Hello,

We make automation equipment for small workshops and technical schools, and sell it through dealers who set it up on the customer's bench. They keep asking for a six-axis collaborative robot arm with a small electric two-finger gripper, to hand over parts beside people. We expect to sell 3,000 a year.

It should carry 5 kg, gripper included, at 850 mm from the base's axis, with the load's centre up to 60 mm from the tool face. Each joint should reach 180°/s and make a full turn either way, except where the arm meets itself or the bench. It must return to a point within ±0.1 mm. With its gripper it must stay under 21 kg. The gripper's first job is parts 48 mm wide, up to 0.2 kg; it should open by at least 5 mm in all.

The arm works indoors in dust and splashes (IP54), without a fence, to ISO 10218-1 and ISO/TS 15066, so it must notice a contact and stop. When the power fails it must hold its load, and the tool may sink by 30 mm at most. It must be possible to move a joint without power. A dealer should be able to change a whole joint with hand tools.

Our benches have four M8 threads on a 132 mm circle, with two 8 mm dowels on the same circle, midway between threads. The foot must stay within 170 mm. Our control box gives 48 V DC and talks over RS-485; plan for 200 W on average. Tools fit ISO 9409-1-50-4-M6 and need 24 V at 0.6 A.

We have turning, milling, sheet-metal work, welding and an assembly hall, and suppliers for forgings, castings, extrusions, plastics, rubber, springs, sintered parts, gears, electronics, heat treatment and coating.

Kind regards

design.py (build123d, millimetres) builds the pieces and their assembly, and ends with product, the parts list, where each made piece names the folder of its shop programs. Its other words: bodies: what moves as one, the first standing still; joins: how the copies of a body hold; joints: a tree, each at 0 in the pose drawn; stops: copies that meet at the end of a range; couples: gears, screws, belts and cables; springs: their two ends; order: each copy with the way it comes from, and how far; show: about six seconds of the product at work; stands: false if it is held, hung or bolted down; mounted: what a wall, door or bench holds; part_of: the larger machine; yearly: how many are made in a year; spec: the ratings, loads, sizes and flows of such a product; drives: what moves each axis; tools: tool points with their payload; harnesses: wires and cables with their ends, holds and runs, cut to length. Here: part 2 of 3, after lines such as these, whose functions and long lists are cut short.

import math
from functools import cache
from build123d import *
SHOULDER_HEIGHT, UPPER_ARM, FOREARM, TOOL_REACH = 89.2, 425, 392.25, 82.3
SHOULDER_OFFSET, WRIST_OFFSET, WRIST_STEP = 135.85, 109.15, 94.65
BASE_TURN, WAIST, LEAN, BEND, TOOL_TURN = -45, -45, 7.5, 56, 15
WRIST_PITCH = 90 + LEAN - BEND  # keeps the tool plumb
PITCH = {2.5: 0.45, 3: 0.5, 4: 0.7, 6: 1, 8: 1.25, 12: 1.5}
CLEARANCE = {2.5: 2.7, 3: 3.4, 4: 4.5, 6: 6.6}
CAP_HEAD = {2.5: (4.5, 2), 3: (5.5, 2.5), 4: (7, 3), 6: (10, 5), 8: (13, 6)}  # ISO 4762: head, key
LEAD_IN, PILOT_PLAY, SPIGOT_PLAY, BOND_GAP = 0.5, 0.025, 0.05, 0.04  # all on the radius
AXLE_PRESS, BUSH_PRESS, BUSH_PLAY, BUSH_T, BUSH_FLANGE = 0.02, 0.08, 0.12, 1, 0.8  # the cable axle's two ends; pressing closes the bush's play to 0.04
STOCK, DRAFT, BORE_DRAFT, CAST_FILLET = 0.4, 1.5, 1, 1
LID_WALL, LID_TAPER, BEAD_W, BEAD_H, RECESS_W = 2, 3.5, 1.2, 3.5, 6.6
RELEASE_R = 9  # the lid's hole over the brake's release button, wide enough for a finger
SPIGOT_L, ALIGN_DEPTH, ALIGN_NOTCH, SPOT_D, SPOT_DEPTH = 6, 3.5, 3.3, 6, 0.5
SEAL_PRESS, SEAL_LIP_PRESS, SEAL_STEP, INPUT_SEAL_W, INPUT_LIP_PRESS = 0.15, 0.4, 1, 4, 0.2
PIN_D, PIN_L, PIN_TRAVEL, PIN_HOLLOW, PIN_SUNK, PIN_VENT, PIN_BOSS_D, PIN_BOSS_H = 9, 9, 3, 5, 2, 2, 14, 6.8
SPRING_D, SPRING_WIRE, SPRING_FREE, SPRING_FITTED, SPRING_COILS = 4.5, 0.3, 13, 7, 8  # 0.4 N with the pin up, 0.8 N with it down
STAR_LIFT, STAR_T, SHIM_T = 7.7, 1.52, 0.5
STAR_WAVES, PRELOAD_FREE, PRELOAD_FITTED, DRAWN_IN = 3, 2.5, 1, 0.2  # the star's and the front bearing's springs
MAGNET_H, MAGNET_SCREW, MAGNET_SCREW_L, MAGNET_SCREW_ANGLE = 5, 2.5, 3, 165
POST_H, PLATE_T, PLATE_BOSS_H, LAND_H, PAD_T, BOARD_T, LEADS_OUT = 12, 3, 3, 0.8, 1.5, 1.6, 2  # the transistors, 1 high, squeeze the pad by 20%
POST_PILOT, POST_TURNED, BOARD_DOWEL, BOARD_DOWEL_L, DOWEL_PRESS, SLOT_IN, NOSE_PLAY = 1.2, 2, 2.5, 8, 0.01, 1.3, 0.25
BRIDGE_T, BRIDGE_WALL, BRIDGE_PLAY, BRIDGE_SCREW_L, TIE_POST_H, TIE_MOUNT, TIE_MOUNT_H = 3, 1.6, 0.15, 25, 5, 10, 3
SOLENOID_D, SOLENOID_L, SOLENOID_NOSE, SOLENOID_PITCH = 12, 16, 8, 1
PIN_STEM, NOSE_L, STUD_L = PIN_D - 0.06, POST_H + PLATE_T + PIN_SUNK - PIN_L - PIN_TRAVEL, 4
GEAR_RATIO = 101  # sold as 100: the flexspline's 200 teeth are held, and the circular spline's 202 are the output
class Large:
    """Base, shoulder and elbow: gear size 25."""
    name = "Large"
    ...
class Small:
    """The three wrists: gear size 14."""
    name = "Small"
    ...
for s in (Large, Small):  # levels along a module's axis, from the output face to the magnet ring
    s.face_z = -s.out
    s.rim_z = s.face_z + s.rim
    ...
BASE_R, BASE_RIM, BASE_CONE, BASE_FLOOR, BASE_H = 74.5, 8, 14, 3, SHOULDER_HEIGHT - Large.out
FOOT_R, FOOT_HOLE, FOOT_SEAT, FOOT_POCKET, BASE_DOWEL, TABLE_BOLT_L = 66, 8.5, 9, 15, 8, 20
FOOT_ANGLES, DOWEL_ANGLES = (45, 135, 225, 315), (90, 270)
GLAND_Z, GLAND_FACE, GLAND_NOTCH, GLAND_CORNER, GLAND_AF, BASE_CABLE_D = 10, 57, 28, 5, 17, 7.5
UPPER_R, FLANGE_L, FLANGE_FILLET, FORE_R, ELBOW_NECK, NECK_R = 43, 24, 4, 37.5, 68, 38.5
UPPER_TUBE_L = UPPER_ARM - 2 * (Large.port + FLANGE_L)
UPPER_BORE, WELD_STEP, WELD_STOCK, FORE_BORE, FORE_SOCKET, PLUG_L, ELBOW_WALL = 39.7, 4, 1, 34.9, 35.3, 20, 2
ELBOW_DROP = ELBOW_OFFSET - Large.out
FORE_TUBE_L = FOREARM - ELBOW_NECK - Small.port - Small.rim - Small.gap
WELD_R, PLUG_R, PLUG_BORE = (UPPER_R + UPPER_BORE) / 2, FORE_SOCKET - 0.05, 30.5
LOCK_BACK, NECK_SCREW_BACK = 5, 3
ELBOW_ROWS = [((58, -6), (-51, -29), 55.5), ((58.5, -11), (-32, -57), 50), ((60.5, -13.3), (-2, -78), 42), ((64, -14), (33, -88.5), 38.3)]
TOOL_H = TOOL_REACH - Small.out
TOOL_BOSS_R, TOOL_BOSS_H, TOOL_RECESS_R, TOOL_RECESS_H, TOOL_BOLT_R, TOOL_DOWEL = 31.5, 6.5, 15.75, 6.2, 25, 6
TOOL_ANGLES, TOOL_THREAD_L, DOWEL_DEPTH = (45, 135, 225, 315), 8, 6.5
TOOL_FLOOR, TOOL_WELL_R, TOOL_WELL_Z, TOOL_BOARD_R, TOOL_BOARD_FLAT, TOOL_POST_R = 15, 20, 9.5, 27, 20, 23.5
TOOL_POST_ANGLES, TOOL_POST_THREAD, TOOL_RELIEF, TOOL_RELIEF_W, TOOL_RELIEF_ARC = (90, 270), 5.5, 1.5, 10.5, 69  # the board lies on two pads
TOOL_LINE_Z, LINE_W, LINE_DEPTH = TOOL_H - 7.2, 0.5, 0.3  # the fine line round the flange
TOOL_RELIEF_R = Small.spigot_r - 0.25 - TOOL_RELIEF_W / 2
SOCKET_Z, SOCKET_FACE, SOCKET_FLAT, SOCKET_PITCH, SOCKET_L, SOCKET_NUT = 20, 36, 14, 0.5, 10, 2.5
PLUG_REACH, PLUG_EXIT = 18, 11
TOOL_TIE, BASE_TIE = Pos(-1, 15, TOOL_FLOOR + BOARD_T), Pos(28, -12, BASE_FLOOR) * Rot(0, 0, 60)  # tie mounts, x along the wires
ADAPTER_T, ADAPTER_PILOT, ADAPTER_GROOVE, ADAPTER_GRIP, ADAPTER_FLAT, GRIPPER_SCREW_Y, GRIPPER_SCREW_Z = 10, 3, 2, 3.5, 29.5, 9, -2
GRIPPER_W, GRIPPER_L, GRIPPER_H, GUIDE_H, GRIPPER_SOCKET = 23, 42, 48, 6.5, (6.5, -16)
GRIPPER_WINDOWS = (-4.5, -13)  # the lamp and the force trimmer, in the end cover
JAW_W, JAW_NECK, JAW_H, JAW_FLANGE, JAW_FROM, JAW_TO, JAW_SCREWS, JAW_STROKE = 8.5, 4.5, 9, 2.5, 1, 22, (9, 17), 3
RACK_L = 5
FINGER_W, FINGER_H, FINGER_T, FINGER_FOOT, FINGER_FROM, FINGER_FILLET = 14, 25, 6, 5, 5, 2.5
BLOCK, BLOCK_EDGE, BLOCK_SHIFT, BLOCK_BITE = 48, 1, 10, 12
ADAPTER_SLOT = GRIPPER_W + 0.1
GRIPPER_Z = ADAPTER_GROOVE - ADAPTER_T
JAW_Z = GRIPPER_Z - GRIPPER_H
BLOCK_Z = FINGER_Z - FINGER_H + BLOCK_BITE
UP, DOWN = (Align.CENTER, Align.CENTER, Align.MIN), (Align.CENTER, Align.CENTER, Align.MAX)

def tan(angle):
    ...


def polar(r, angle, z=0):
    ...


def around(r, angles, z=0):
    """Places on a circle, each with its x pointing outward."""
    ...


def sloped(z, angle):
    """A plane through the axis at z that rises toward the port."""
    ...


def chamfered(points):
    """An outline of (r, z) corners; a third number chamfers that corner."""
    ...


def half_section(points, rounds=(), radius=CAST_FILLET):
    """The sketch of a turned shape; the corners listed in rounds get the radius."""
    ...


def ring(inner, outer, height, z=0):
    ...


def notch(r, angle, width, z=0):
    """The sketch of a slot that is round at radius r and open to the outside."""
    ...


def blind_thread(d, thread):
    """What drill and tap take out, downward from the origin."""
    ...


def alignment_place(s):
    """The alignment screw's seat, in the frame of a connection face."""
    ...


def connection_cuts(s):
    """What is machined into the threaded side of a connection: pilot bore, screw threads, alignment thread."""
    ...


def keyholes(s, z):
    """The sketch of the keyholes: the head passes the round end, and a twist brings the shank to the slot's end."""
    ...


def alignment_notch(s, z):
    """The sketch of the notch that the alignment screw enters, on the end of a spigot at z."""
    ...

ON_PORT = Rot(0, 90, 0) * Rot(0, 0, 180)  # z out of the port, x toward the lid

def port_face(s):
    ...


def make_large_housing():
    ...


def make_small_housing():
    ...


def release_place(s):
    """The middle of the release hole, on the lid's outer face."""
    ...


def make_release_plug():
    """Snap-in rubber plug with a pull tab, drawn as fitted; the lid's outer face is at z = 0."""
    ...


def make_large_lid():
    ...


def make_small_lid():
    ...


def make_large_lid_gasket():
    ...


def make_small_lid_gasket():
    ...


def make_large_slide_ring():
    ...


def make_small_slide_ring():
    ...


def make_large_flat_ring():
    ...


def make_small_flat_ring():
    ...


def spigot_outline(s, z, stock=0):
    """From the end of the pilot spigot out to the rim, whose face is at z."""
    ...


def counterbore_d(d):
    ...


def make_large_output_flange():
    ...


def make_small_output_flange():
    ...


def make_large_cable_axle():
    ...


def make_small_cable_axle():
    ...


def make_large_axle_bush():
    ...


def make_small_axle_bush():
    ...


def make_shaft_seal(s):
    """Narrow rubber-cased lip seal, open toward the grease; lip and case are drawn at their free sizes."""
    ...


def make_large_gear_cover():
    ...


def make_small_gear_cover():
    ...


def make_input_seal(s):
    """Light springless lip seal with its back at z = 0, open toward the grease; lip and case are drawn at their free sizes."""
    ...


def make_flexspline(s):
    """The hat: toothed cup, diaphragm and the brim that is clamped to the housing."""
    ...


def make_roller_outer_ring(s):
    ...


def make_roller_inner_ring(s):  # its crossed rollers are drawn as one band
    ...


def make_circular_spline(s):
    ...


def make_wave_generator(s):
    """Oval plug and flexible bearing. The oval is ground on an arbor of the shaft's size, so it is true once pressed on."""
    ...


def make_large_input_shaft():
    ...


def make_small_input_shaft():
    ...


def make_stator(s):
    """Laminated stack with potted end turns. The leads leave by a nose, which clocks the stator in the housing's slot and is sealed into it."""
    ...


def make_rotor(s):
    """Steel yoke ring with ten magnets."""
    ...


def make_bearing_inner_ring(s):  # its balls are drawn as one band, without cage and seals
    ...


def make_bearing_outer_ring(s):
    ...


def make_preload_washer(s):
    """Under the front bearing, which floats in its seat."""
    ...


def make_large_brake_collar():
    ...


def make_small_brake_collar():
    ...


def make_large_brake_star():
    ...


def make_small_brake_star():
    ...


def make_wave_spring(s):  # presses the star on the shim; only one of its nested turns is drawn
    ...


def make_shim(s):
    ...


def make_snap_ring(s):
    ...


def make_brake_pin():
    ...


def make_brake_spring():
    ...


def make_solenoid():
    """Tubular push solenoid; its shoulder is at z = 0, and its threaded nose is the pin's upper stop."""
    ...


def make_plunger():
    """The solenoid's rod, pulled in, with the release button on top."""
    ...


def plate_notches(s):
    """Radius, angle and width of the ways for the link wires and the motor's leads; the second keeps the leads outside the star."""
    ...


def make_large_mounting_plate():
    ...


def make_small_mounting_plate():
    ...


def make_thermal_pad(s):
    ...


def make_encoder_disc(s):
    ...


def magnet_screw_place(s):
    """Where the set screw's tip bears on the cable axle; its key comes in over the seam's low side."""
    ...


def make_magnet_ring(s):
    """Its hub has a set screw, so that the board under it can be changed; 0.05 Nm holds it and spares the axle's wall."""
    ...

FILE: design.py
def drive_board(s):
    with BuildPart() as part:
        with BuildSketch():
            Circle(s.board_r)
            Circle(s.axle_r + BUSH_T, mode=Mode.SUBTRACT)
            with Locations(around(s.post_r, s.post_angles)):
                Circle(s.post_screw / 2 + 0.1, mode=Mode.SUBTRACT)
            with Locations(around(s.dowel_r, s.dowel_angles)):
                Circle(BOARD_DOWEL / 2 + PILOT_PLAY, mode=Mode.SUBTRACT)
        extrude(amount=BOARD_T)
        for way in [*plate_notches(s), (*s.pin_at, SOLENOID_D + 1), *((s.lid_r, a, 7) for a in s.standoffs)]:
            extrude(notch(*way), BOARD_T, mode=Mode.SUBTRACT)
    return part.part


def make_large_drive_board():
    return drive_board(Large)


def make_small_drive_board():
    return drive_board(Small)


def tie_points(s):
    """Where the link wires are tied to the bridge, along x: over the axle, and over the way to the port."""
    return {"axle": 0, "port": s.way_at[0] - s.way_w / 2 + BRIDGE_WALL + s.bundle_r}


def wire_bridge(s):
    """Its top is at z = 0. It stands on one board screw; a half sleeve lines the board's notch and clocks it, and each end has a post for a cable tie."""
    (x, y, _), leg, r = polar(s.post_r, s.post_angles[-1]), s.bridge_z - s.board_z - BOARD_T, s.way_w / 2
    posts = [(tie_points(s)[end] + way * (s.bundle_r + BRIDGE_T / 2), 0) for end, way in (("axle", 1), ("port", -1))]
    with BuildPart() as sleeve:
        revolve(half_section([(r, 0), (r - BRIDGE_WALL, 0), (r - BRIDGE_WALL + BRIDGE_PLAY, -leg - BOARD_T), (r - BRIDGE_PLAY, -leg - BOARD_T, 0.3)]), Axis.Z, 180)
    with BuildPart() as part:
        with BuildSketch():
            SlotArc(Edge.make_line(*posts), BRIDGE_T)
            SlotArc(Edge.make_line((x, 0), (x, y)), BRIDGE_T - 0.4)
        extrude(amount=BRIDGE_T, dir=(0, 0, -1))
        add(Pos(s.way_at[0], 0) * Rot(0, 0, 90) * sleeve.part)
        with Locations(posts):
            Cone(BRIDGE_T / 2 - 0.1, BRIDGE_T / 2 - 0.2, TIE_POST_H, align=UP)
        with Locations((x, y)):
            Cone(s.post_screw + 0.5, s.post_screw + 0.7, leg, align=DOWN)
            Cone(CLEARANCE[s.post_screw] / 2 + 0.15, CLEARANCE[s.post_screw] / 2, leg, align=DOWN, mode=Mode.SUBTRACT)
    return part.part


def make_large_wire_bridge():
    return wire_bridge(Large)


def make_small_wire_bridge():
    return wire_bridge(Small)


def make_tie_mount():
    """Self-adhesive pad with a bridge for the tie."""
    with BuildPart() as part:
        Box(TIE_MOUNT, TIE_MOUNT, 1, align=UP)
        Box(TIE_MOUNT - 4, 3, TIE_MOUNT_H, align=UP)
        with Locations((0, 0, 1)):
            Box(3, TIE_MOUNT, 1.2, align=UP, mode=Mode.SUBTRACT)
    return part.part


def make_standoff(length):
    """M3 hexagon standoff, male below and female above."""
    with BuildPart() as part:
        with BuildSketch():
            RegularPolygon(2.5, 6, major_radius=False, rotation=30)
        extrude(amount=length)
        Cylinder(1.5, STUD_L, align=DOWN)
        with Locations((0, 0, length)):
            Cylinder(1.5, 8, align=DOWN, mode=Mode.SUBTRACT)
    return part.part


# ================================================================ base and arms
def base_outline():
    bore = Large.spigot_r
    return [(0, 0), (BASE_R, 0, LEAD_IN), (BASE_R, BASE_RIM - 0.5), (BASE_R - 1, BASE_RIM), (Large.r, BASE_CONE - 0.5), (Large.r, BASE_H, 0.3),
            (bore, BASE_H, LEAD_IN), (bore, BASE_FLOOR), (0, BASE_FLOOR)]


GLAND_PLACE = Pos(-GLAND_FACE, 0, GLAND_Z) * Rot(0, -90, 0)


def make_base_bracket():
    with BuildPart() as part:
        revolve(half_section(base_outline()), Axis.Z)
        add(Pos(0, 0, BASE_H) * connection_cuts(Large), mode=Mode.SUBTRACT)
        for angle in FOOT_ANGLES:
            extrude(notch(FOOT_R, angle, FOOT_POCKET, FOOT_SEAT), BASE_H, mode=Mode.SUBTRACT)
        with Locations(around(FOOT_R, FOOT_ANGLES)):
            Hole(FOOT_HOLE / 2)
        with Locations(around(FOOT_R, DOWEL_ANGLES)):
            Hole(BASE_DOWEL / 2)
        with BuildSketch():
            with Locations((-GLAND_FACE - 15, 0)):
                RectangleRounded(30, GLAND_NOTCH, GLAND_CORNER)
        extrude(amount=BASE_H, mode=Mode.SUBTRACT)
        with Locations(GLAND_PLACE):
            Cylinder(6, 15, align=DOWN, mode=Mode.SUBTRACT)
    return part.part


def make_cable_gland():
    with BuildPart() as part:
        with BuildSketch():
            RegularPolygon(GLAND_AF / 2, 6, major_radius=False, rotation=30)
        extrude(amount=3)
        with BuildSketch(Plane.XY.offset(5)):
            RegularPolygon(GLAND_AF / 2, 6, major_radius=False, rotation=30)
        extrude(amount=9)
        revolve(half_section([(0, -8), (6, -8, 0.8), (6, 14), (7.2, 14), (5.5, 18), (0, 18)]), Axis.Z)
        Hole(BASE_CABLE_D / 2)
    return part.part


def tube_flange_outline(stock=0):
    """stock: what is left to be turned off after welding."""
    s, neck, rim = Large, UPPER_R + stock, Large.rim + stock
    return [(UPPER_BORE, -SPIGOT_L, LEAD_IN), *spigot_outline(s, 0, stock), (s.r + stock, rim, 1), (neck, rim), (neck, FLANGE_L),
            (WELD_R - PILOT_PLAY, FLANGE_L), (WELD_R - PILOT_PLAY, FLANGE_L + WELD_STEP, LEAD_IN), (UPPER_BORE, FLANGE_L + WELD_STEP)]


def make_tube_flange():
    s = Large
    with BuildPart() as part:
        revolve(half_section(tube_flange_outline(), [(UPPER_R, s.rim)], FLANGE_FILLET), Axis.Z)
        with Locations(around(s.bolt_r, s.bolt_angles)):
            Hole(CLEARANCE[s.bolt] / 2)
        extrude(alignment_notch(s, -SPIGOT_L), SPIGOT_L - 1, mode=Mode.SUBTRACT)
    return part.part


def tube_outline(r, bore, length, socket, depth):
    """A tube with a bored socket at each end."""
    return [(socket, 0, 0.3), (r, 0), (r, length), (socket, length, 0.3), (socket, length - depth), (bore, length - depth), (bore, depth), (socket, depth)]


UPPER_TUBE = (UPPER_R, UPPER_BORE, UPPER_TUBE_L, WELD_R, WELD_STEP + 0.5)
FORE_TUBE = (FORE_R, FORE_BORE, FORE_TUBE_L, FORE_SOCKET, PLUG_L + 1)
LOCK_PLACE = Pos(-FORE_R, 0, LOCK_BACK) * Rot(0, -90, 0)
NECK_HOLE_PLACE = Pos(0, FORE_R, FORE_TUBE_L - NECK_SCREW_BACK) * Rot(-90, 0, 0)


def make_upper_tube():
    with BuildPart() as part:
        revolve(half_section(tube_outline(*UPPER_TUBE)), Axis.Z)
    return part.part


def make_forearm_tube():
    with BuildPart() as part:
        revolve(half_section(tube_outline(*FORE_TUBE)), Axis.Z)
        with Locations(LOCK_PLACE):
            Cylinder(2.05, 10, mode=Mode.SUBTRACT)
        with Locations(NECK_HOLE_PLACE):
            Cylinder(1.55, 10, mode=Mode.SUBTRACT)
    return part.part


def forearm_end_outline():
    s, start = Small, Small.rim + Small.gap
    return [(23, -SPIGOT_L, LEAD_IN), *spigot_outline(s, 0), (s.r, s.rim), (s.hub_r, s.rim), (s.hub_r, start), (PLUG_R, start), (PLUG_R, start + PLUG_L, 1),
            (PLUG_BORE, start + PLUG_L, LEAD_IN), (PLUG_BORE, start + 3), (23, start + 3, LEAD_IN)]


def make_forearm_end():
    s = Small
    with BuildPart() as part:
        revolve(half_section(forearm_end_outline()), Axis.Z)
        extrude(keyholes(s, 0), s.rim, dir=(0, 0, 1), mode=Mode.SUBTRACT)
        extrude(alignment_notch(s, -SPIGOT_L), SPIGOT_L - 1, mode=Mode.SUBTRACT)
        with Locations(Pos(0, 0, s.rim + s.gap) * LOCK_PLACE):
            Cylinder(2, 10, align=DOWN, mode=Mode.SUBTRACT)
    return part.part


NECK_PLACE = Pos(ELBOW_NECK, 0, -ELBOW_DROP) * Rot(0, 90, 0)
NECK_SCREW_PLACE = Pos(ELBOW_NECK + NECK_SCREW_BACK, -FORE_R, -ELBOW_DROP) * Rot(90, 0, 0)


@cache
def elbow_skin(inset=0):
    """The bend from the elbow's output face, at z = 0, to the forearm, along +x."""
    past = STOCK + inset
    rows = [((Large.r, past), (-Large.r, past), Large.r), *ELBOW_ROWS, ((ELBOW_NECK + STOCK, NECK_R - ELBOW_DROP), (ELBOW_NECK + STOCK, -NECK_R - ELBOW_DROP), NECK_R)]
    with BuildPart() as part:
        for inside, outside, half_width in rows:
            a, b = Vector(inside[0], 0, inside[1]), Vector(outside[0], 0, outside[1])
            with BuildSketch(Plane((a + b) / 2, x_dir=a - b, z_dir=(a - b).cross(Vector(0, 1, 0)))):
                Ellipse((a - b).length / 2 - inset, half_width - inset)
        loft()
    return part.part


@cache
def neck_core():
    with BuildPart() as part:
        with Locations(NECK_PLACE * Pos(0, 0, PLUG_L + STOCK)):
            Cone(31.5, 32.8, 60, align=DOWN)
    return part.part


@cache
def elbow_core():
    """The cast room behind the connection face, with a rib for each screw."""
    s, mouth, depth = Large, Large.r - Large.wall, ELBOW_DROP + NECK_R
    with BuildPart() as part:
        with Locations((0, 0, 1)):
            Cone(mouth - depth * tan(DRAFT), mouth, depth, align=DOWN)
        add(elbow_skin(ELBOW_WALL), mode=Mode.INTERSECT)
        for angle in s.rib_angles:
            extrude(notch(s.spigot_r - STOCK + s.rib_w / 2, angle, s.rib_w + 2 * depth * tan(DRAFT), -depth), depth + 2, taper=DRAFT, mode=Mode.SUBTRACT)
    return part.part


def make_elbow_counterpart():
    with BuildPart() as part:
        add(elbow_skin())
        split(bisect_by=Plane.XY, keep=Keep.BOTTOM)
        split(bisect_by=Plane.YZ.offset(ELBOW_NECK), keep=Keep.BOTTOM)
        with Locations(NECK_PLACE):
            Cylinder(PLUG_R, PLUG_L, align=UP)
        chamfer(part.faces().sort_by(Axis.X)[-1].edges(), 1)
        add(elbow_core(), mode=Mode.SUBTRACT)
        add(neck_core(), mode=Mode.SUBTRACT)
        add(connection_cuts(Large), mode=Mode.SUBTRACT)
        with Locations(NECK_SCREW_PLACE):
            Cylinder(1.5, 10, align=DOWN, mode=Mode.SUBTRACT)
    return part.part


# ================================================================ tool flange and gripper: z = 0 is the tool face, the socket is on +x
def tool_flange_outline():
    s = Small
    return [(0, TOOL_RECESS_H), (TOOL_RECESS_R, TOOL_RECESS_H), (TOOL_RECESS_R, 0, LEAD_IN), (TOOL_BOSS_R, 0, 1), (TOOL_BOSS_R, TOOL_BOSS_H), (s.r, TOOL_BOSS_H, 1.5),
            (s.r, TOOL_H, 0.3), (s.spigot_r, TOOL_H, LEAD_IN), (s.spigot_r, TOOL_FLOOR), (TOOL_WELL_R, TOOL_FLOOR), (TOOL_WELL_R, TOOL_WELL_Z), (0, TOOL_WELL_Z)]


SOCKET_PLACE = Pos(SOCKET_FACE, 0, SOCKET_Z) * ON_PORT


def tool_relief():
    """The sketch of what is milled off the board's ledge, so that only a pad is left round each screw."""
    with BuildSketch(Plane.XY.offset(TOOL_FLOOR)) as sketch:
        for a in (0, 180):
            SlotArc(Edge.make_circle(TOOL_RELIEF_R, start_angle=a - TOOL_RELIEF_ARC, end_angle=a + TOOL_RELIEF_ARC), TOOL_RELIEF_W)
    return sketch.sketch


def make_tool_flange():
    with BuildPart() as part:
        revolve(half_section(tool_flange_outline()), Axis.Z)
        add(ring(Small.r - LINE_DEPTH, Small.r + 1, LINE_W, TOOL_LINE_Z), mode=Mode.SUBTRACT)
        add(Pos(0, 0, TOOL_H) * Rot(0, 0, 180) * connection_cuts(Small), mode=Mode.SUBTRACT)
        with Locations([p * Rot(180, 0, 0) for p in around(TOOL_BOLT_R, TOOL_ANGLES)]):
            add(blind_thread(6, TOOL_THREAD_L), mode=Mode.SUBTRACT)
        with Locations((TOOL_BOLT_R, 0, 0)):
            Cylinder(TOOL_DOWEL / 2, DOWEL_DEPTH, align=UP, mode=Mode.SUBTRACT)
            Cylinder(TOOL_DOWEL / 2 - 0.1, DOWEL_DEPTH + 0.6, align=UP, mode=Mode.SUBTRACT)
        extrude(tool_relief(), TOOL_RELIEF, dir=(0, 0, -1), mode=Mode.SUBTRACT)
        with Locations(around(TOOL_POST_R, TOOL_POST_ANGLES, TOOL_FLOOR)):
            add(blind_thread(2.5, TOOL_POST_THREAD), mode=Mode.SUBTRACT)
        with Locations(SOCKET_PLACE):
            Box(SOCKET_FLAT, 30, 5, align=UP, mode=Mode.SUBTRACT)
            Cylinder(4, SOCKET_L, align=DOWN, mode=Mode.SUBTRACT)
    return part.part


def make_tool_board():
    with BuildPart() as part:
        with BuildSketch():
            Circle(TOOL_BOARD_R)
            with Locations((TOOL_BOARD_FLAT + 10, 0)):
                Rectangle(20, 2 * TOOL_BOARD_R, mode=Mode.SUBTRACT)
            with Locations(around(TOOL_POST_R, TOOL_POST_ANGLES)):
                Circle(CLEARANCE[2.5] / 2, mode=Mode.SUBTRACT)
        extrude(amount=BOARD_T)
    return part.part


def make_tool_socket():
    """M8 panel connector to IEC 61076-2-104, eight pins."""
    with BuildPart() as part:
        with BuildSketch():
            RegularPolygon(5.5, 6, major_radius=False)
        extrude(amount=SOCKET_NUT)
        revolve(half_section([(0, -SOCKET_L), (4, -SOCKET_L, 0.4), (4, SOCKET_NUT + 6, 0.4), (2.8, SOCKET_NUT + 6), (2.8, SOCKET_NUT), (0, SOCKET_NUT)]), Axis.Z)
    return part.part


def make_angled_plug():
    """Moulded M8 plug; its nut starts at z = 0, and the lead leaves along +x."""
    with BuildPart() as part:
        revolve(half_section([(4, 0), (5, 0, 0.4), (5, 7, 0.4), (4.2, 7), (4.2, PLUG_REACH + 4, 1.5), (0, PLUG_REACH + 4), (0, 6.5), (4, 6.5)]), Axis.Z)
        with Locations(Pos(0, 0, PLUG_REACH) * Rot(0, 90, 0)):
            Cone(3.6, 3, PLUG_EXIT, align=UP)
    return part.part


def adapter_outline():
    pilot = TOOL_RECESS_R - PILOT_PLAY
    return [(0, -ADAPTER_T), (TOOL_BOSS_R, -ADAPTER_T, LEAD_IN), (TOOL_BOSS_R, 0, LEAD_IN), (pilot, 0), (pilot, ADAPTER_PILOT, LEAD_IN), (0, ADAPTER_PILOT)]


def make_gripper_adapter():
    with BuildPart() as part:
        revolve(half_section(adapter_outline()), Axis.Z)
        with Locations((0, 0, GRIPPER_Z)):
            Box(ADAPTER_SLOT, 70, ADAPTER_GROOVE, align=DOWN, mode=Mode.SUBTRACT)
        with Locations(around(ADAPTER_FLAT + 2, (90, 270))):
            Box(4, 30, 30, mode=Mode.SUBTRACT)
        with Locations(around(TOOL_BOLT_R, TOOL_ANGLES, -ADAPTER_GRIP)):
            Hole(CLEARANCE[6] / 2)
            Cylinder(counterbore_d(6) / 2, ADAPTER_T, align=DOWN, mode=Mode.SUBTRACT)
        with Locations(around(GRIPPER_SCREW_Y, (90, 270), GRIPPER_SCREW_Z)):
            Hole(CLEARANCE[4] / 2)
            Cylinder(counterbore_d(4) / 2, ADAPTER_T, align=UP, mode=Mode.SUBTRACT)
        with Locations((TOOL_BOLT_R, 0, 0)):
            Hole(TOOL_DOWEL / 2 - DOWEL_PRESS)
    return part.part


GRIPPER_SOCKET_PLACE = Pos(GRIPPER_SOCKET[0], -GRIPPER_L / 2, GRIPPER_SOCKET[1]) * Rot(90, 0, 0)


def jaw_section(play):
    """The jaw's I section, hanging from z = 0."""
    with BuildSketch(Plane.XZ) as sketch:
        with Locations((0, -JAW_H / 2)):
            Rectangle(JAW_NECK + 2 * play, JAW_H)
        with Locations((0, -JAW_FLANGE / 2)):
            Rectangle(JAW_W + 2 * play, JAW_FLANGE + 2 * play)
        with Locations((0, 1.1 - JAW_H)):
            Rectangle(JAW_W, 2.2)
    return sketch.sketch


def make_gripper_body():
    """Hangs from z = 0: motor case, T-slot guide, screwed end cover and M8 socket."""
    with BuildPart() as part:
        Box(GRIPPER_W, GRIPPER_L, GRIPPER_H + GUIDE_H, align=DOWN)
        chamfer(part.edges().filter_by(Axis.Z), 1)
        extrude(Pos(0, 0, -GRIPPER_H) * jaw_section(0.05), GRIPPER_L, both=True, mode=Mode.SUBTRACT)
        with Locations(around(GRIPPER_W / 2, (0, 180), -GRIPPER_H - 1.5)):
            Box(5, GRIPPER_L, 3, mode=Mode.SUBTRACT)  # sensor slots
        with Locations(around(GRIPPER_SCREW_Y, (90, 270))):
            Cylinder(2, 8, align=DOWN, mode=Mode.SUBTRACT)
        with Locations([Pos(0, y, -29) * Rot(0, 90, 0) for y in (-10, 10)]):
            Hole(2.5)  # side mounting holes
        with BuildSketch(Plane.XZ.offset(GRIPPER_L / 2)):
            with Locations((0, -GRIPPER_H / 2)), GridLocations(17, 20, 2, 3):
                Circle(1.9)
                RegularPolygon(0.9, 6, mode=Mode.SUBTRACT)
        extrude(amount=0.6)
        with Locations([Pos(0, -GRIPPER_L / 2, z) * Rot(90, 0, 0) for z in GRIPPER_WINDOWS]):
            Cylinder(1.25, 1.5, align=DOWN, mode=Mode.SUBTRACT)
        with Locations(GRIPPER_SOCKET_PLACE):
            Cylinder(4, 6, align=UP)
    return part.part


def make_gripper_jaw():  # its rack runs past the other jaw's; the teeth and the pinion are left out
    with BuildPart() as part:
        extrude(Pos(0, JAW_FROM, 0) * jaw_section(0), JAW_TO - JAW_FROM, dir=(0, 1, 0))
        with Locations((JAW_W / 2, 0, 0)):
            Box(JAW_W / 2 - 0.5, 2 * RACK_L, JAW_FLANGE - 0.5, align=(Align.MAX, Align.CENTER, Align.MAX))
        Box(JAW_W, 2 * (RACK_L + 2 * JAW_FROM), JAW_FLANGE, align=(Align.MAX, Align.CENTER, Align.MAX), mode=Mode.SUBTRACT)
        with Locations([(0, y, -JAW_H) for y in JAW_SCREWS]):
            Cylinder(1.5, 6.5, align=UP, mode=Mode.SUBTRACT)
    return part.part


def finger_outline():
    """(y, z) corners, hanging from the jaw's face at z = 0."""
    tip, back = BLOCK / 2, BLOCK / 2 + FINGER_T
    return [(FINGER_FROM, 0), (back, 0, 2), (back, -FINGER_H, 1), (tip, -FINGER_H, 0.5), (tip, -FINGER_FOOT), (FINGER_FROM, -FINGER_FOOT)]


def make_finger():
    with BuildPart() as part:
        with BuildSketch(Plane.YZ) as sketch:
            Polygon(*chamfered(finger_outline()), align=None)
            fillet(sketch.vertices().sort_by_distance((BLOCK / 2, -FINGER_FOOT))[0], FINGER_FILLET)
        extrude(amount=FINGER_W / 2, both=True)
        with Locations([(0, y, 0) for y in JAW_SCREWS]):
            Hole(CLEARANCE[3] / 2)
    return part.part


def make_block():
    with BuildPart() as part:
        Box(BLOCK, BLOCK, BLOCK, align=DOWN)
        fillet(part.edges(), BLOCK_EDGE)
    return part.part


# ================================================================ screws: the head bears on z = 0
def socket_screw(d, length, head, key, depth):
    with BuildPart() as part:
        revolve(half_section([(0, -length), (d / 2, -length, 0.12 * d), (d / 2, 0), *head, (0, head[-1][1])]), Axis.Z)
        with BuildSketch(Plane.XY.offset(head[-1][1])):
            RegularPolygon(key / 2, 6, major_radius=False)
        extrude(amount=-depth, mode=Mode.SUBTRACT)
    return part.part


@cache
def make_cap_screw(d, length):
    across, key = CAP_HEAD[d]
    return socket_screw(d, length, [(across / 2, 0), (across / 2, d, d / 10)], key, 0.55 * d)


@cache
def make_button_screw(length):
    return socket_screw(3, length, [(2.85, 0), (2.85, 0.25), (2.6, 0.7), (2, 1.25), (1.25, 1.65)], 2, 1)


def make_set_screw(d, length, key):
    return socket_screw(d, length, [(0.4 * d, 0)], key, 0.39 * length)


def make_hex_screw(s):
    """Hexagon screw with a captive washer."""
    tip = s.washer_t - s.bolt_l
    with BuildPart() as part:
        revolve(half_section([(0, tip), (s.bolt / 2, tip, 0.4), (s.bolt / 2, 0), (s.washer_d / 2, 0), (s.washer_d / 2, s.washer_t), (0, s.washer_t)]), Axis.Z)
        with BuildSketch(Plane.XY.offset(s.washer_t)):
            RegularPolygon(s.hex_af / 2, 6, major_radius=False)
        extrude(amount=s.hex_h)
    return part.part


def make_dowel(d, length):
    with BuildPart() as part:
        Cylinder(d / 2, length, align=UP)
        chamfer(part.edges().filter_by(GeomType.CIRCLE), d / 10)
    return part.part


# ================================================================ frames of the modules and their connections
TABLE = Pos(0, 0, TABLE_BOLT_L - FOOT_SEAT)  # its top; the bolts go into it
BASE = TABLE * Rot(0, 0, BASE_TURN)
J1 = BASE * Pos(0, 0, SHOULDER_HEIGHT) * Rot(0, 0, WAIST)
J2 = J1 * Pos(SHOULDER_OFFSET, 0, 0) * ON_PORT * Rot(0, 0, LEAN)
J3 = J2 * Pos(UPPER_ARM, 0, 0) * Rot(0, 0, 180)
ELBOW = J3 * Rot(0, 0, 180 - BEND) * Pos(0, 0, Large.face_z)
J4 = ELBOW * Pos(FOREARM, 0, -ELBOW_DROP) * Rot(0, 180, 0)
J5 = J4 * Rot(0, 0, WRIST_PITCH) * Pos(0, 0, -WRIST_STEP) * ON_PORT
J6 = J5 * Rot(0, 0, -90) * Pos(0, 0, -WRIST_STEP) * ON_PORT
TOOL = J6 * Rot(0, 0, 180 + TOOL_TURN) * Pos(0, 0, -TOOL_REACH)
LARGE, SMALL = (J1, J2, J3), (J4, J5, J6)
MODULES = [(j, Large) for j in LARGE] + [(j, Small) for j in SMALL]
# The threaded face that each module's output flange is screwed to: z toward the module, x toward the alignment screw.
LARGE_FACES = (BASE * Pos(0, 0, BASE_H), J1 * port_face(Large), ELBOW)
SMALL_FACES = (J5 * port_face(Small), J6 * port_face(Small), TOOL * Pos(0, 0, TOOL_H) * Rot(0, 0, 180))
TUBE_FACES = (J2 * port_face(Large), J3 * port_face(Large))
FORE_FACE = J4 * port_face(Small)
FORE_TUBE_END = FORE_FACE * Pos(0, 0, Small.rim + Small.gap)
LARGE_OUT = [f * Pos(0, 0, Large.out) for f in LARGE_FACES]
SMALL_OUT = [f * Pos(0, 0, Small.out) for f in SMALL_FACES]
GRIPPER = TOOL * Pos(0, 0, GRIPPER_Z)
JAWS = [TOOL * Rot(0, 0, a) * Pos(0, 0, JAW_Z) for a in (0, 180)]
PLUGS = (TOOL * SOCKET_PLACE * Pos(0, 0, SOCKET_NUT) * Rot(0, 0, 75), GRIPPER * GRIPPER_SOCKET_PLACE * Rot(0, 0, 25))


def brake_place(s, z):
    return Rot(0, 0, s.pin_at[1]) * Pos(s.pin_at[0], 0, z)


def copies(piece, frames, *places):
    """One copy of the piece at each of the places in each of the frames."""
    return [frame * place * piece for frame in frames for place in places or [Pos()]]


def in_modules(piece, places):
    """Copies of a piece that both module sizes share."""
    return [j * place * piece for j, s in MODULES for place in places(s)]


def standoff_places(s, length):
    return around(s.lid_r, [a for a, n in s.standoffs.items() if n == length], s.deck_z)


def lid_screw_places(s):
    return [Pos(polar(s.lid_r, a, s.deck_z + n + LID_WALL)) for a, n in s.standoffs.items()]


if __name__ == "__main__":
    L, S = Large, Small
    assembly = Compound(children=[
        BASE * make_base_bracket(),  # Base bracket-1
        *copies(make_cap_screw(8, TABLE_BOLT_L), [BASE], *around(FOOT_R, FOOT_ANGLES, FOOT_SEAT)),  # Table bolt
        BASE * GLAND_PLACE * make_cable_gland(),  # Cable gland-1

        *copies(make_large_housing(), LARGE),  # Large housing
        *copies(make_large_lid(), LARGE),  # Large lid
        *copies(make_large_lid_gasket(), LARGE, sloped(L.seam, L.slope).location),  # Large lid gasket
        *copies(make_stator(L), LARGE),  # Large stator
        *copies(make_rotor(L), LARGE),  # Large rotor
        *copies(make_large_input_shaft(), LARGE),  # Large input shaft
        *copies(make_bearing_inner_ring(L), LARGE, Pos(0, 0, L.front_bearing_z), Pos(0, 0, L.rear_bearing_z)),  # Large bearing inner ring
        *copies(make_bearing_outer_ring(L), LARGE, Pos(0, 0, L.front_bearing_z), Pos(0, 0, L.rear_bearing_z)),  # Large bearing outer ring
        *copies(make_preload_washer(L), LARGE, Pos(0, 0, L.preload_z)),  # Large preload washer
        *copies(make_wave_generator(L), LARGE),  # Large wave generator
        *copies(make_flexspline(L), LARGE),  # Large flexspline
        *copies(make_roller_outer_ring(L), LARGE),  # Large crossed roller outer ring
        *copies(make_roller_inner_ring(L), LARGE_OUT),  # Large crossed roller inner ring
        *copies(make_circular_spline(L), LARGE_OUT),  # Large circular spline
        *copies(make_cap_screw(L.bolt, L.gear_bolt_l), LARGE, *[p * Rot(180, 0, 0) for p in around(L.gear_bolt_r, L.gear_angles, L.ring_z)]),  # Large gear screw
        *copies(make_shaft_seal(L), LARGE, Pos(0, 0, L.mouth_z + LEAD_IN)),  # Large shaft seal
        *copies(make_large_gear_cover(), LARGE),  # Large gear cover
        *copies(make_input_seal(L), LARGE, Pos(0, 0, L.seat_z)),  # Large input seal
        *copies(make_large_output_flange(), LARGE_OUT),  # Large output flange
        *copies(make_cap_screw(L.bolt, L.out_bolt_l), LARGE_OUT, *[p * Rot(180, 0, 0) for p in around(L.out_bolt_r, L.out_angles, L.spline_z - L.out_grip)]),  # Large output screw
        *copies(make_large_cable_axle(), LARGE_OUT),  # Large cable axle
        *copies(make_large_brake_collar(), LARGE),  # Large brake collar
        *copies(make_large_brake_star(), LARGE, Pos(0, 0, L.star_z) * Rot(0, 0, L.pin_at[1])),  # Large brake star
        *copies(make_wave_spring(L), LARGE, Pos(0, 0, L.collar_z)),  # Large wave spring
        *copies(make_shim(L), LARGE, Pos(0, 0, L.clip_z - SHIM_T)),  # Large shim
        *copies(make_snap_ring(L), LARGE, Pos(0, 0, L.clip_z)),  # Large snap ring
        *copies(make_large_mounting_plate(), LARGE, Pos(0, 0, L.plate_z)),  # Large mounting plate
        *copies(make_thermal_pad(L), LARGE, Pos(0, 0, L.deck_z + LAND_H)),  # Large thermal pad
        *copies(make_encoder_disc(L), LARGE),  # Large motor encoder disc
        *copies(make_magnet_ring(L), LARGE),  # Large output encoder ring
        *copies(make_large_drive_board(), LARGE, Pos(0, 0, L.board_z)),  # Large drive board
        *copies(make_cap_screw(L.post_screw, L.post_screw_l), LARGE, *around(L.post_r, L.post_angles[:-1], L.board_z + BOARD_T)),  # Large board screw
        *copies(make_large_axle_bush(), LARGE, Pos(0, 0, L.board_z + BOARD_T)),  # Large axle bush
        *copies(make_large_wire_bridge(), LARGE, Pos(0, 0, L.bridge_z)),  # Large wire bridge
        *copies(make_cap_screw(L.post_screw, BRIDGE_SCREW_L), LARGE, *around(L.post_r, L.post_angles[-1:], L.bridge_z)),  # Large bridge screw
        *copies(make_hex_screw(L), LARGE_FACES, *around(L.bolt_r, L.bolt_angles, L.rim)),  # Large hex screw
        *copies(make_button_screw(L.align_l), LARGE_FACES + TUBE_FACES, alignment_place(L)),  # Large alignment screw
        *copies(make_large_slide_ring(), LARGE_FACES, Pos(0, 0, L.rim)),  # Large slide ring
        *copies(make_large_flat_ring(), LARGE_FACES, Pos(0, 0, L.rim)),  # Large flat ring

        *copies(make_small_housing(), SMALL),  # Small housing
        *copies(make_small_lid(), SMALL),  # Small lid
        *copies(make_small_lid_gasket(), SMALL, sloped(S.seam, S.slope).location),  # Small lid gasket
        *copies(make_stator(S), SMALL),  # Small stator
        *copies(make_rotor(S), SMALL),  # Small rotor
        *copies(make_small_input_shaft(), SMALL),  # Small input shaft
        *copies(make_bearing_inner_ring(S), SMALL, Pos(0, 0, S.front_bearing_z), Pos(0, 0, S.rear_bearing_z)),  # Small bearing inner ring
        *copies(make_bearing_outer_ring(S), SMALL, Pos(0, 0, S.front_bearing_z), Pos(0, 0, S.rear_bearing_z)),  # Small bearing outer ring
        *copies(make_preload_washer(S), SMALL, Pos(0, 0, S.preload_z)),  # Small preload washer
        *copies(make_wave_generator(S), SMALL),  # Small wave generator
        *copies(make_flexspline(S), SMALL),  # Small flexspline
        *copies(make_roller_outer_ring(S), SMALL),  # Small crossed roller outer ring
        *copies(make_roller_inner_ring(S), SMALL_OUT),  # Small crossed roller inner ring
        *copies(make_circular_spline(S), SMALL_OUT),  # Small circular spline

        *copies(make_cap_screw(S.bolt, S.gear_bolt_l), SMALL, *[p * Rot(180, 0, 0) for p in around(S.gear_bolt_r, S.gear_angles, S.ring_z)]),  # Small gear screw
        *copies(make_shaft_seal(S), SMALL, Pos(0, 0, S.mouth_z + LEAD_IN)),  # Small shaft seal
        *copies(make_small_gear_cover(), SMALL),  # Small gear cover
        *copies(make_input_seal(S), SMALL, Pos(0, 0, S.seat_z)),  # Small input seal
        *copies(make_small_output_flange(), SMALL_OUT),  # Small output flange
        *copies(make_cap_screw(S.bolt, S.out_bolt_l), SMALL_OUT, *[p * Rot(180, 0, 0) for p in around(S.out_bolt_r, S.out_angles, S.spline_z - S.out_grip)]),  # Small output screw
        *copies(make_small_cable_axle(), SMALL_OUT),  # Small cable axle
        *copies(make_small_brake_collar(), SMALL),  # Small brake collar
        *copies(make_small_brake_star(), SMALL, Pos(0, 0, S.star_z) * Rot(0, 0, S.pin_at[1])),  # Small brake star
        *copies(make_wave_spring(S), SMALL, Pos(0, 0, S.collar_z)),  # Small wave spring
        *copies(make_shim(S), SMALL, Pos(0, 0, S.clip_z - SHIM_T)),  # Small shim
        *copies(make_snap_ring(S), SMALL, Pos(0, 0, S.clip_z)),  # Small snap ring
        *copies(make_small_mounting_plate(), SMALL, Pos(0, 0, S.plate_z)),  # Small mounting plate
        *copies(make_thermal_pad(S), SMALL, Pos(0, 0, S.deck_z + LAND_H)),  # Small thermal pad
        *copies(make_encoder_disc(S), SMALL),  # Small motor encoder disc
        *copies(make_magnet_ring(S), SMALL),  # Small output encoder ring
        *copies(make_small_drive_board(), SMALL, Pos(0, 0, S.board_z)),  # Small drive board
        *copies(make_cap_screw(S.post_screw, S.post_screw_l), SMALL, *around(S.post_r, S.post_angles[:-1], S.board_z + BOARD_T)),  # Small board screw
        *copies(make_small_axle_bush(), SMALL, Pos(0, 0, S.board_z + BOARD_T)),  # Small axle bush
        *copies(make_small_wire_bridge(), SMALL, Pos(0, 0, S.bridge_z)),  # Small wire bridge
        *copies(make_cap_screw(S.post_screw, BRIDGE_SCREW_L), SMALL, *around(S.post_r, S.post_angles[-1:], S.bridge_z)),  # Small bridge screw
        *copies(make_hex_screw(S), (*SMALL_FACES, FORE_FACE), *around(S.bolt_r, S.bolt_angles, S.rim)),  # Small hex screw
        *copies(make_button_screw(S.align_l), (*SMALL_FACES, FORE_FACE), alignment_place(S)),  # Small alignment screw
        *copies(make_small_slide_ring(), (*SMALL_FACES, FORE_FACE), Pos(0, 0, S.rim)),  # Small slide ring
        *copies(make_small_flat_ring(), (*SMALL_FACES, FORE_FACE), Pos(0, 0, S.rim)),  # Small flat ring

        *in_modules(make_brake_spring(), lambda s: [brake_place(s, s.pin_z)]),  # Brake spring
        *in_modules(make_brake_pin(), lambda s: [brake_place(s, s.pin_z)]),  # Brake pin
        *in_modules(make_solenoid(), lambda s: [brake_place(s, s.deck_z)]),  # Brake solenoid
        *in_modules(make_plunger(), lambda s: [brake_place(s, s.deck_z)]),  # Solenoid plunger
        *in_modules(make_dowel(BOARD_DOWEL, BOARD_DOWEL_L), lambda s: around(s.dowel_r, s.dowel_angles, s.plate_z)),  # Board dowel
        *copies(make_tie_mount(), [BASE * BASE_TIE, TOOL * TOOL_TIE]),  # Tie mount
        *copies(make_standoff(30), LARGE, *standoff_places(L, 30)),  # Long standoff
        *copies(make_standoff(18), LARGE, *standoff_places(L, 18)),  # Short standoff
        *copies(make_standoff(25), SMALL, *standoff_places(S, 25)),  # Wrist standoff
        *in_modules(make_button_screw(8), lid_screw_places),  # Lid screw
        *in_modules(make_release_plug(), lambda s: [release_place(s)]),  # Release plug
        *in_modules(make_set_screw(MAGNET_SCREW, MAGNET_SCREW_L, 1.3), lambda s: [magnet_screw_place(s) * Pos(0, 0, MAGNET_SCREW_L)]),  # Encoder set screw

        *copies(make_tube_flange(), TUBE_FACES),  # Tube flange
        TUBE_FACES[0] * Pos(0, 0, FLANGE_L) * make_upper_tube(),  # Upper tube-1
        *copies(make_cap_screw(L.bolt, 10), TUBE_FACES, *around(L.bolt_r, L.bolt_angles, L.rim)),  # Tube screw
        ELBOW * make_elbow_counterpart(),  # Elbow counterpart-1
        FORE_TUBE_END * make_forearm_tube(),  # Forearm tube-1
        FORE_FACE * make_forearm_end(),  # Forearm end-1
        FORE_TUBE_END * LOCK_PLACE * Pos(0, 0, -0.3) * make_set_screw(4, 6, 2),  # Lock screw-1
        ELBOW * NECK_SCREW_PLACE * make_button_screw(5),  # Neck screw-1

        TOOL * make_tool_flange(),  # Tool flange-1
        TOOL * Pos(0, 0, TOOL_FLOOR) * make_tool_board(),  # Tool board-1
        *copies(make_cap_screw(2.5, 6), [TOOL], *around(TOOL_POST_R, TOOL_POST_ANGLES, TOOL_FLOOR + BOARD_T)),  # Tool board screw
        TOOL * SOCKET_PLACE * make_tool_socket(),  # Tool socket-1
        *copies(make_angled_plug(), PLUGS),  # Angled plug
        TOOL * make_gripper_adapter(),  # Gripper adapter-1
        TOOL * Pos(TOOL_BOLT_R, 0, -7) * make_dowel(TOOL_DOWEL, 12),  # Adapter dowel-1
        *copies(make_cap_screw(6, 10), [TOOL], *[p * Rot(180, 0, 0) for p in around(TOOL_BOLT_R, TOOL_ANGLES, -ADAPTER_GRIP)]),  # Adapter screw
        *copies(make_cap_screw(4, 12), [TOOL], *around(GRIPPER_SCREW_Y, (90, 270), GRIPPER_SCREW_Z)),  # Gripper screw
        GRIPPER * make_gripper_body(),  # Gripper body-1
        *copies(make_gripper_jaw(), JAWS),  # Gripper jaw
        *copies(make_finger(), JAWS, Pos(0, 0, -JAW_H)),  # Finger
        *copies(make_cap_screw(3, 10), JAWS, *[Pos(0, y, -JAW_H - FINGER_FOOT) * Rot(180, 0, 0) for y in JAW_SCREWS]),  # Finger screw
        TOOL * Pos(-BLOCK_SHIFT, 0, BLOCK_Z) * make_block(),  # Block-1
    ])


# ================================================================ the product
def at(frame, x=0, y=0, z=0):
    return [round(v, 3) for v in (frame * Pos(x, y, z)).position]


def way(frame, x=0, y=0, z=0):
    return [round(v, 6) for v in ((frame * Pos(x, y, z)).position - frame.position).normalized()]


def batch(name, count, k=0):
    """The names of the k-th batch of so many copies."""
    return [f"{name}-{k * count + n + 1}" for n in range(count)]


def made(name, material, finish, **more):
    return {name: {"folder": name.lower().replace(" ", "_"), "material": material, "finish": finish, **more}}


def bought(name, sold_as, material=None, finish=None, **more):
    return {name: {"bought": sold_as, **({"material": material} if material else {}), **({"finish": finish} if finish else {}), **more}}


def thread(male, d, place, start, end, pitch=None):
    return {"male": male, "d": d, "pitch": pitch or PITCH[d], "from": at(place, z=start), "to": at(place, z=end)}


def put(names, frame, z, travel, x=0):
    return {"put": names if isinstance(names, list) else [names], "from": way(frame, x, 0, z), "travel": travel}


AL, CAST, STEEL = "aluminium 6061-T6", "aluminium A380", "steel"
BRIGHT, ZINC, GREY, BLUE = "aluminium", "zinc steel", "#777a78 paint", "#9cc6de plastic"
SOLENOID = "tubular push solenoid 12 x 16, 48 V at 25% duty with 1.5 N at 3 mm, 2 W without end with 2.5 N held, with release button"
GRIPPER_UNIT = "electric parallel gripper actuator, motor with rack and pinion, self-locking without power, 24 V 0.3 A, 60 N"

pieces = {
    **made("Base bracket", AL, BRIGHT), **made("Tube flange", AL, BRIGHT), **made("Upper tube", AL, BRIGHT),
    **made("Elbow counterpart", CAST, GREY), **made("Forearm tube", AL, BRIGHT), **made("Forearm end", AL, BRIGHT),
    **made("Tool flange", AL, BRIGHT), **made("Tool board", "FR4", "green plastic"),
    **made("Finger", AL, BRIGHT), **made("Gripper adapter", AL, "#3c3e40 paint"),
    **bought("Block", "wooden block 48 x 48 x 48", "beech", "#a5302c paint", prop=True),
    **made("Brake pin", "bolt steel 23MnB4", "blackened steel"), **made("Brake spring", "spring steel", STEEL),
    **bought("Table bolt", "ISO4762 M8x20", finish="blackened steel", hosted=True),
    **bought("Cable gland", "brass EMC cable gland M12x1.5 for cables of 5 to 8", "brass", "nickel", grams=18, threads=[thread(True, 12, Pos(), 0, -8)]),
    **bought("Brake solenoid", SOLENOID, STEEL, ZINC, grams=12, threads=[thread(True, SOLENOID_NOSE, Pos(), 0, -NOSE_L, SOLENOID_PITCH)]),
    **bought("Solenoid plunger", SOLENOID, STEEL, STEEL, grams=1),
    **bought("Release plug", f"snap-in rubber plug with pull tab, for a hole of {2 * RELEASE_R} in a wall of {LID_WALL}", "rubber NBR", "black rubber", flexible=True),
    **bought("Lid screw", "ISO7380 M3x8", finish=ZINC), **bought("Tube screw", "ISO4762 M4x10", finish=ZINC),
    **bought("Neck screw", "ISO7380 M3x5", finish=ZINC), **bought("Lock screw", "ISO4026 M4x6", finish="blackened steel"),
    **bought("Tool board screw", "ISO4762 M2.5x6"), **bought("Adapter screw", "ISO4762 M6x10"), **bought("Gripper screw", "ISO4762 M4x12"),
    **bought("Finger screw", "ISO4762 M3x10"), **bought("Adapter dowel", "ISO2338 6x12"), **bought("Encoder set screw", f"ISO4026 M{MAGNET_SCREW}x{MAGNET_SCREW_L}"),
    **bought("Board dowel", f"ISO2338 {BOARD_DOWEL}x{BOARD_DOWEL_L}"), **bought("Tie mount", f"self-adhesive cable tie mount {TIE_MOUNT} x {TIE_MOUNT}", "PA6", "white plastic"),
    **bought("Tool socket", "M8 panel connector, 8 pins, with leads", "brass", "nickel", grams=6,
             threads=[thread(True, 8, Pos(), 0, -SOCKET_L, SOCKET_PITCH), thread(True, 8, Pos(), SOCKET_NUT, SOCKET_NUT + 6, 1)]),
    **bought("Angled plug", "M8 angled plug, 8 pins", "PA6", "black plastic", grams=6, threads=[thread(False, 8, Pos(), 0, 6.5, 1)]),
    **bought("Gripper body", GRIPPER_UNIT, "aluminium", "#26282a paint", grams=130,
             threads=[*(thread(False, 4, p, 0, -8) for p in around(GRIPPER_SCREW_Y, (90, 270))), thread(True, 8, GRIPPER_SOCKET_PLACE, 0, 6, 1)]),
    **bought("Gripper jaw", GRIPPER_UNIT, STEEL, STEEL, grams=8, threads=[thread(False, 3, Pos(0, y, -JAW_H), 0, 6.5) for y in JAW_SCREWS]),
}
for name, length in (("Long standoff", 30), ("Short standoff", 18), ("Wrist standoff", 25)):
    pieces |= bought(name, f"hexagon spacer M3 x {length}, male-female", "brass", "nickel", grams=round(0.17 * length),
                     threads=[thread(True, 3, Pos(), 0, -STUD_L), thread(False, 3, Pos(), length, length - 8)])
GEAR_PARTS = ("flexspline", "crossed roller outer ring", "crossed roller inner ring", "circular spline", "wave generator")
for s in (Large, Small):
    n = s.name
    for name, material, finish in (("housing", CAST, GREY), ("lid", "PP", BLUE), ("lid gasket", "foam", "black rubber"), ("flat ring", "rubber NBR", "black rubber"),
                                   ("input shaft", "alloy steel 42CrMo4", STEEL), ("output flange", AL, BRIGHT), ("cable axle", AL, BRIGHT),
                                   ("brake collar", "phosphor bronze", "bronze"), ("brake star", "steel C45", "blackened steel"),
                                   ("gear cover", AL, BRIGHT), ("axle bush", "acetal (POM)", "white plastic"), ("wire bridge", "PBT-GF30 V0", "black plastic"),
                                   ("mounting plate", AL, BRIGHT), ("drive board", "FR4", "green plastic")):
        pieces |= made(f"{n} {name}", material, finish)
    pieces |= made(f"{n} slide ring", "PTFE", "grey plastic", flexible=True)
    for name in ("stator", "rotor"):
        pieces |= bought(f"{n} {name}", f"frameless servo motor {2 * s.stator_r:g} x {s.stack_h}, {s.motor}", STEEL, "copper" if name == "stator" else STEEL, grams=s.grams[name])
    for name in GEAR_PARTS:
        pieces |= bought(f"{n} {name}", f"strain wave gear unit, hat type, size {s.gear_size}, ratio 100, with crossed roller bearing", STEEL, STEEL, grams=s.grams[name])
    pieces[f"{n} circular spline"]["threads"] = [thread(False, s.bolt, p, 0, s.spline_h) for p in around(s.out_bolt_r, s.out_angles, s.spline_z)]
    pieces |= {
        **bought(f"{n} bearing inner ring", f"BEARING {s.bearing}"), **bought(f"{n} bearing outer ring", f"BEARING {s.bearing}"),
        **bought(f"{n} gear screw", f"ISO4762 M{s.bolt}x{s.gear_bolt_l}"), **bought(f"{n} output screw", f"ISO4762 M{s.bolt}x{s.out_bolt_l}"),
        **bought(f"{n} board screw", f"ISO4762 M{s.post_screw}x{s.post_screw_l}"), **bought(f"{n} bridge screw", f"ISO4762 M{s.post_screw}x{BRIDGE_SCREW_L}"),
        **bought(f"{n} alignment screw", f"ISO7380 M3x{s.align_l}", finish=ZINC),
        **bought(f"{n} hex screw", f"hexagon screw with captive washer M{s.bolt}x{s.bolt_l}, ISO 10644", STEEL, ZINC, threads=[thread(True, s.bolt, Pos(), 0, s.washer_t - s.bolt_l)]),
        **bought(f"{n} shaft seal", f"radial shaft seal {2 * s.hub_r:g} x {2 * s.seal_r} x {s.seal_w}, NBR", "rubber NBR", "black rubber"),
        **bought(f"{n} input seal", f"springless radial shaft seal {2 * s.track_r} x {2 * s.input_seal_r} x {INPUT_SEAL_W}, NBR", "rubber NBR", "black rubber"),
        **bought(f"{n} wave spring", f"nested wave spring washer for shaft {2 * s.journal:g}, {s.wave_turns} turns of {s.wave_strip}, {s.wave_free} free, {s.star_newtons} N at {s.wave_fitted}",
                 "spring steel", STEEL, flexible=True),
        **bought(f"{n} preload washer", f"wave spring washer for bore {2 * s.bearing_r:g}, {PRELOAD_FREE} free, {s.preload_newtons} N at {PRELOAD_FITTED}", "spring steel", STEEL, flexible=True),
        **bought(f"{n} shim", f"shim washer DIN 988 {2 * s.journal:g} x {2 * s.shim_r:g} x {SHIM_T}", STEEL, STEEL),
        **bought(f"{n} snap ring", f"circlip DIN 471 {2 * s.journal:g} x {s.clip_t}", "spring steel", "blackened steel", flexible=True),
        **bought(f"{n} thermal pad", f"self-adhesive thermal pad {s.land[1] - s.land[0]:g} x {s.land[2]} x {PAD_T}", "silicone", "pink rubber"),
        **bought(f"{n} motor encoder disc", f"reflective optical encoder disc {2 * s.disc_r:g} on a hub", "aluminium", "chrome"),
        **bought(f"{n} output encoder ring", f"absolute encoder magnet ring {2 * s.magnet_r:g} x {MAGNET_H} on a hub, magnetised across", STEEL, "blackened steel",
                 threads=[thread(False, MAGNET_SCREW, magnet_screw_place(s), 0, s.magnet_r - s.magnet_seat)]),
    }

AXES = ("base", "shoulder", "elbow", "wrist 1", "wrist 2", "wrist 3")
LINKS = ("foot", "shoulder link", "upper arm", "forearm", "wrist link 1", "wrist link 2", "tool")
# Each module makes two turns; the controller keeps the links apart, which leaves the elbow about 160 degrees each way.
ANGLES = (WAIST, LEAN, -BEND, WRIST_PITCH, -90, TOOL_TURN)  # from the middle of each axis's two turns
bodies = {link: [] for link in LINKS}
joins, joints, couples, drives, stops, springs, module_steps = [], [], [], [], [], [], []


def part_of(k, name):
    """The name of module k's copy of a piece."""
    return f"{MODULES[k][1].name} {name}-{k % 3 + 1}"


def parts_of(k, name, count):
    return batch(f"{MODULES[k][1].name} {name}", count, k % 3)


def standoffs_of(k):
    return batch("Long standoff", 2, k) + batch("Short standoff", 2, k) if k < 3 else batch("Wrist standoff", 3, k - 3)


def lid_screws_of(k):
    return batch("Lid screw", 4, k) if k < 3 else batch("Lid screw", 3, k + 1)


for k, (j, s) in enumerate(MODULES):
    axis = AXES[k]
    (case, cover, gasket, stator, rotor, shaft, flexspline, outer_ring, inner_ring, spline, wave, seal, flange, axle, collar, star, washer, shim, clip, preload, plate, pad, disc, magnet, board) = (
        part_of(k, name) for name in ("housing", "lid", "lid gasket", "stator", "rotor", "input shaft", *GEAR_PARTS, "shaft seal", "output flange", "cable axle", "brake collar",
                                      "brake star", "wave spring", "shim", "snap ring", "preload washer", "mounting plate", "thermal pad", "motor encoder disc", "output encoder ring", "drive board"))
    spring, pin, solenoid, plunger, set_screw, release_plug = (
        f"{name}-{k + 1}" for name in ("Brake spring", "Brake pin", "Brake solenoid", "Solenoid plunger", "Encoder set screw", "Release plug"))
    (front_in, rear_in), (front_out, rear_out) = parts_of(k, "bearing inner ring", 2), parts_of(k, "bearing outer ring", 2)
    gear_screws, output_screws, board_screws = parts_of(k, "gear screw", s.gear_bolts), parts_of(k, "output screw", s.out_bolts), parts_of(k, "board screw", 2)
    wall, input_seal, bush, bridge, bridge_screw = (part_of(k, name) for name in ("gear cover", "input seal", "axle bush", "wire bridge", "bridge screw"))
    dowels = batch("Board dowel", 2, k)

    # Base and shoulder stand on their outputs; the other four modules carry the next link on theirs.
    housed, driven, sense = (LINKS[k + 1], LINKS[k], -1) if k < 2 else (LINKS[k], LINKS[k + 1], 1)
    bodies[housed] += [case, cover, gasket, stator, rear_out, flexspline, outer_ring, seal, plate, pad, board, spring, solenoid, wall, input_seal, bush, bridge, bridge_screw,
                       *dowels, *gear_screws, *board_screws, *standoffs_of(k), *lid_screws_of(k), release_plug]
    bodies[driven] += [flange, spline, inner_ring, front_out, preload, axle, magnet, set_screw, *output_screws, *parts_of(k, "hex screw", len(s.bolt_angles)),
                       *(part_of(k, name) for name in ("alignment screw", "slide ring", "flat ring"))]
    bodies[f"{axis} rotor"] = [shaft, rotor, wave, front_in, rear_in, collar, washer, shim, clip, disc]
    bodies[f"{axis} brake star"] = [star]
    bodies[f"{axis} brake pin"] = [pin, plunger]
    # The glue in round seats is retaining compound; the solenoid, the forearm's lock screw and every screw inside a module take thread locker.
    joins += [[stator, case, "glue"], [rotor, shaft, "glue"], [wave, shaft, "press"], [front_in, shaft, "press"], [rear_in, shaft, "press"],
              [rear_out, case, "glue"], [seal, case, "press"], [axle, flange, "press"], [clip, shaft, "snap"], [disc, shaft, "glue"], [pad, plate, "glue"],
              [release_plug, cover, "snap"], [wall, case, "glue"], [input_seal, wall, "press"], [bush, board, "press"], *([dowel, plate, "press"] for dowel in dowels)]
    line = {"at": at(j), "axis": way(j, z=1)}
    joints += [{"name": axis, "type": "hinge", "on": LINKS[k], "moves": LINKS[k + 1], **line, "range": [-360 - ANGLES[k], 360 - ANGLES[k]]},
               {"name": f"{axis} rotor", "type": "hinge", "on": housed, "moves": f"{axis} rotor", **line},
               {"name": f"{axis} brake slip", "type": "hinge", "on": f"{axis} rotor", "moves": f"{axis} brake star", **line, "holds_by": [washer, star]},
               {"name": f"{axis} brake", "type": "slide", "on": housed, "moves": f"{axis} brake pin", "at": at(j * brake_place(s, s.back_z)), "axis": way(j, z=1), "range": [0, PIN_TRAVEL]}]
    couples.append({"follows": f"{axis} rotor", "drive": axis, "ratio": sense * GEAR_RATIO, "between": [wave, spline if sense > 0 else flexspline], "unit": True})
    drives.append({"joint": axis, "by": [stator, rotor], "rated": s.rated, "peak": s.peak, "speed": 180, "brake": True})
    stops += [{"joint": f"{axis} brake", "at": 0, "between": [pin, case]}, {"joint": f"{axis} brake", "at": PIN_TRAVEL, "between": [pin, solenoid]}]
    springs += [{"copy": spring, "from": [housed, at(j * brake_place(s, s.pin_z))], "to": [f"{axis} brake pin", at(j * brake_place(s, s.pin_z + SPRING_FITTED))]},
                {"copy": washer, "from": [f"{axis} rotor", at(j, z=s.collar_z)], "to": [f"{axis} brake star", at(j, z=s.star_z)]}]
    module_steps.append([
        {"put": [case]}, put(stator, j, -1, 90),
        {"group": f"{axis} input", "steps": [{"put": [shaft]}, put(rotor, j, 1, 60), put([rear_in, rear_out], j, 1, 35)]}, put(f"@{axis} input", j, -1, 110),
        {"group": f"{axis} gear cover", "steps": [{"put": [wall]}, put(input_seal, j, -1, 10)]}, put(f"@{axis} gear cover", j, -1, 50),
        put([flexspline, outer_ring, inner_ring, spline, wave], j, -1, 50), put(gear_screws, j, -1, 55), put(seal, j, -1, 15), put([front_in, front_out], j, -1, 15),
        {"group": f"{axis} output", "steps": [{"put": [flange]}, put(axle, j, -1, 125), put(preload, j, 1, 115)]},
        put(f"@{axis} output", j, -1, 115), put(output_screws, j, -1, 35),
        put([spring, collar], j, 1, 55), put(pin, j, 1, 55), *(put(name, j, 1, 45) for name in (washer, star, shim, clip)),
        {"group": f"{axis} plate", "steps": [{"put": [plate]}, put([solenoid, plunger], j, 1, 15), put([pad, *dowels, *standoffs_of(k)], j, 1, 30)]},
        put(f"@{axis} plate", j, 1, 45), put(disc, j, 1, 45),
        {"group": f"{axis} board", "steps": [{"put": [board]}, put(bush, j, 1, 20)]}, put(f"@{axis} board", j, 1, 45), put(board_screws, j, 1, 50),
        {"group": f"{axis} encoder ring", "steps": [{"put": [magnet]}, put(set_screw, j * magnet_screw_place(s), 1, 10)]}, put(f"@{axis} encoder ring", j, 1, 45)])

fore_screws = batch("Small hex screw", 8, 3)
bodies["foot"] += ["Base bracket-1", "Cable gland-1", "Tie mount-1", *batch("Table bolt", 4)]
bodies["upper arm"] += ["Upper tube-1", *batch("Tube flange", 2), *batch("Tube screw", 20), "Large alignment screw-4", "Large alignment screw-5"]
bodies["forearm"] += ["Elbow counterpart-1", "Forearm tube-1", "Forearm end-1", "Lock screw-1", "Neck screw-1", *fore_screws, "Small alignment screw-4", "Small slide ring-4", "Small flat ring-4"]
bodies["tool"] += ["Tool flange-1", "Tool board-1", "Tie mount-2", *batch("Tool board screw", 2), "Tool socket-1", *batch("Angled plug", 2), "Gripper adapter-1", "Adapter dowel-1",
                   *batch("Adapter screw", 4), *batch("Gripper screw", 2), "Gripper body-1", "Block-1"]
# The upper tube's flanges are TIG-welded on as round blanks; beads, faces and spigots are turned, and the holes drilled, afterwards.
joins += [["Tube flange-1", "Upper tube-1", "weld"], ["Tube flange-2", "Upper tube-1", "weld"], ["Forearm tube-1", "Elbow counterpart-1", "glue"],
          ["Forearm end-1", "Forearm tube-1", "glue"], ["Adapter dowel-1", "Gripper adapter-1", "press"],
          ["Tie mount-1", "Base bracket-1", "glue"], ["Tie mount-2", "Tool board-1", "glue"]]
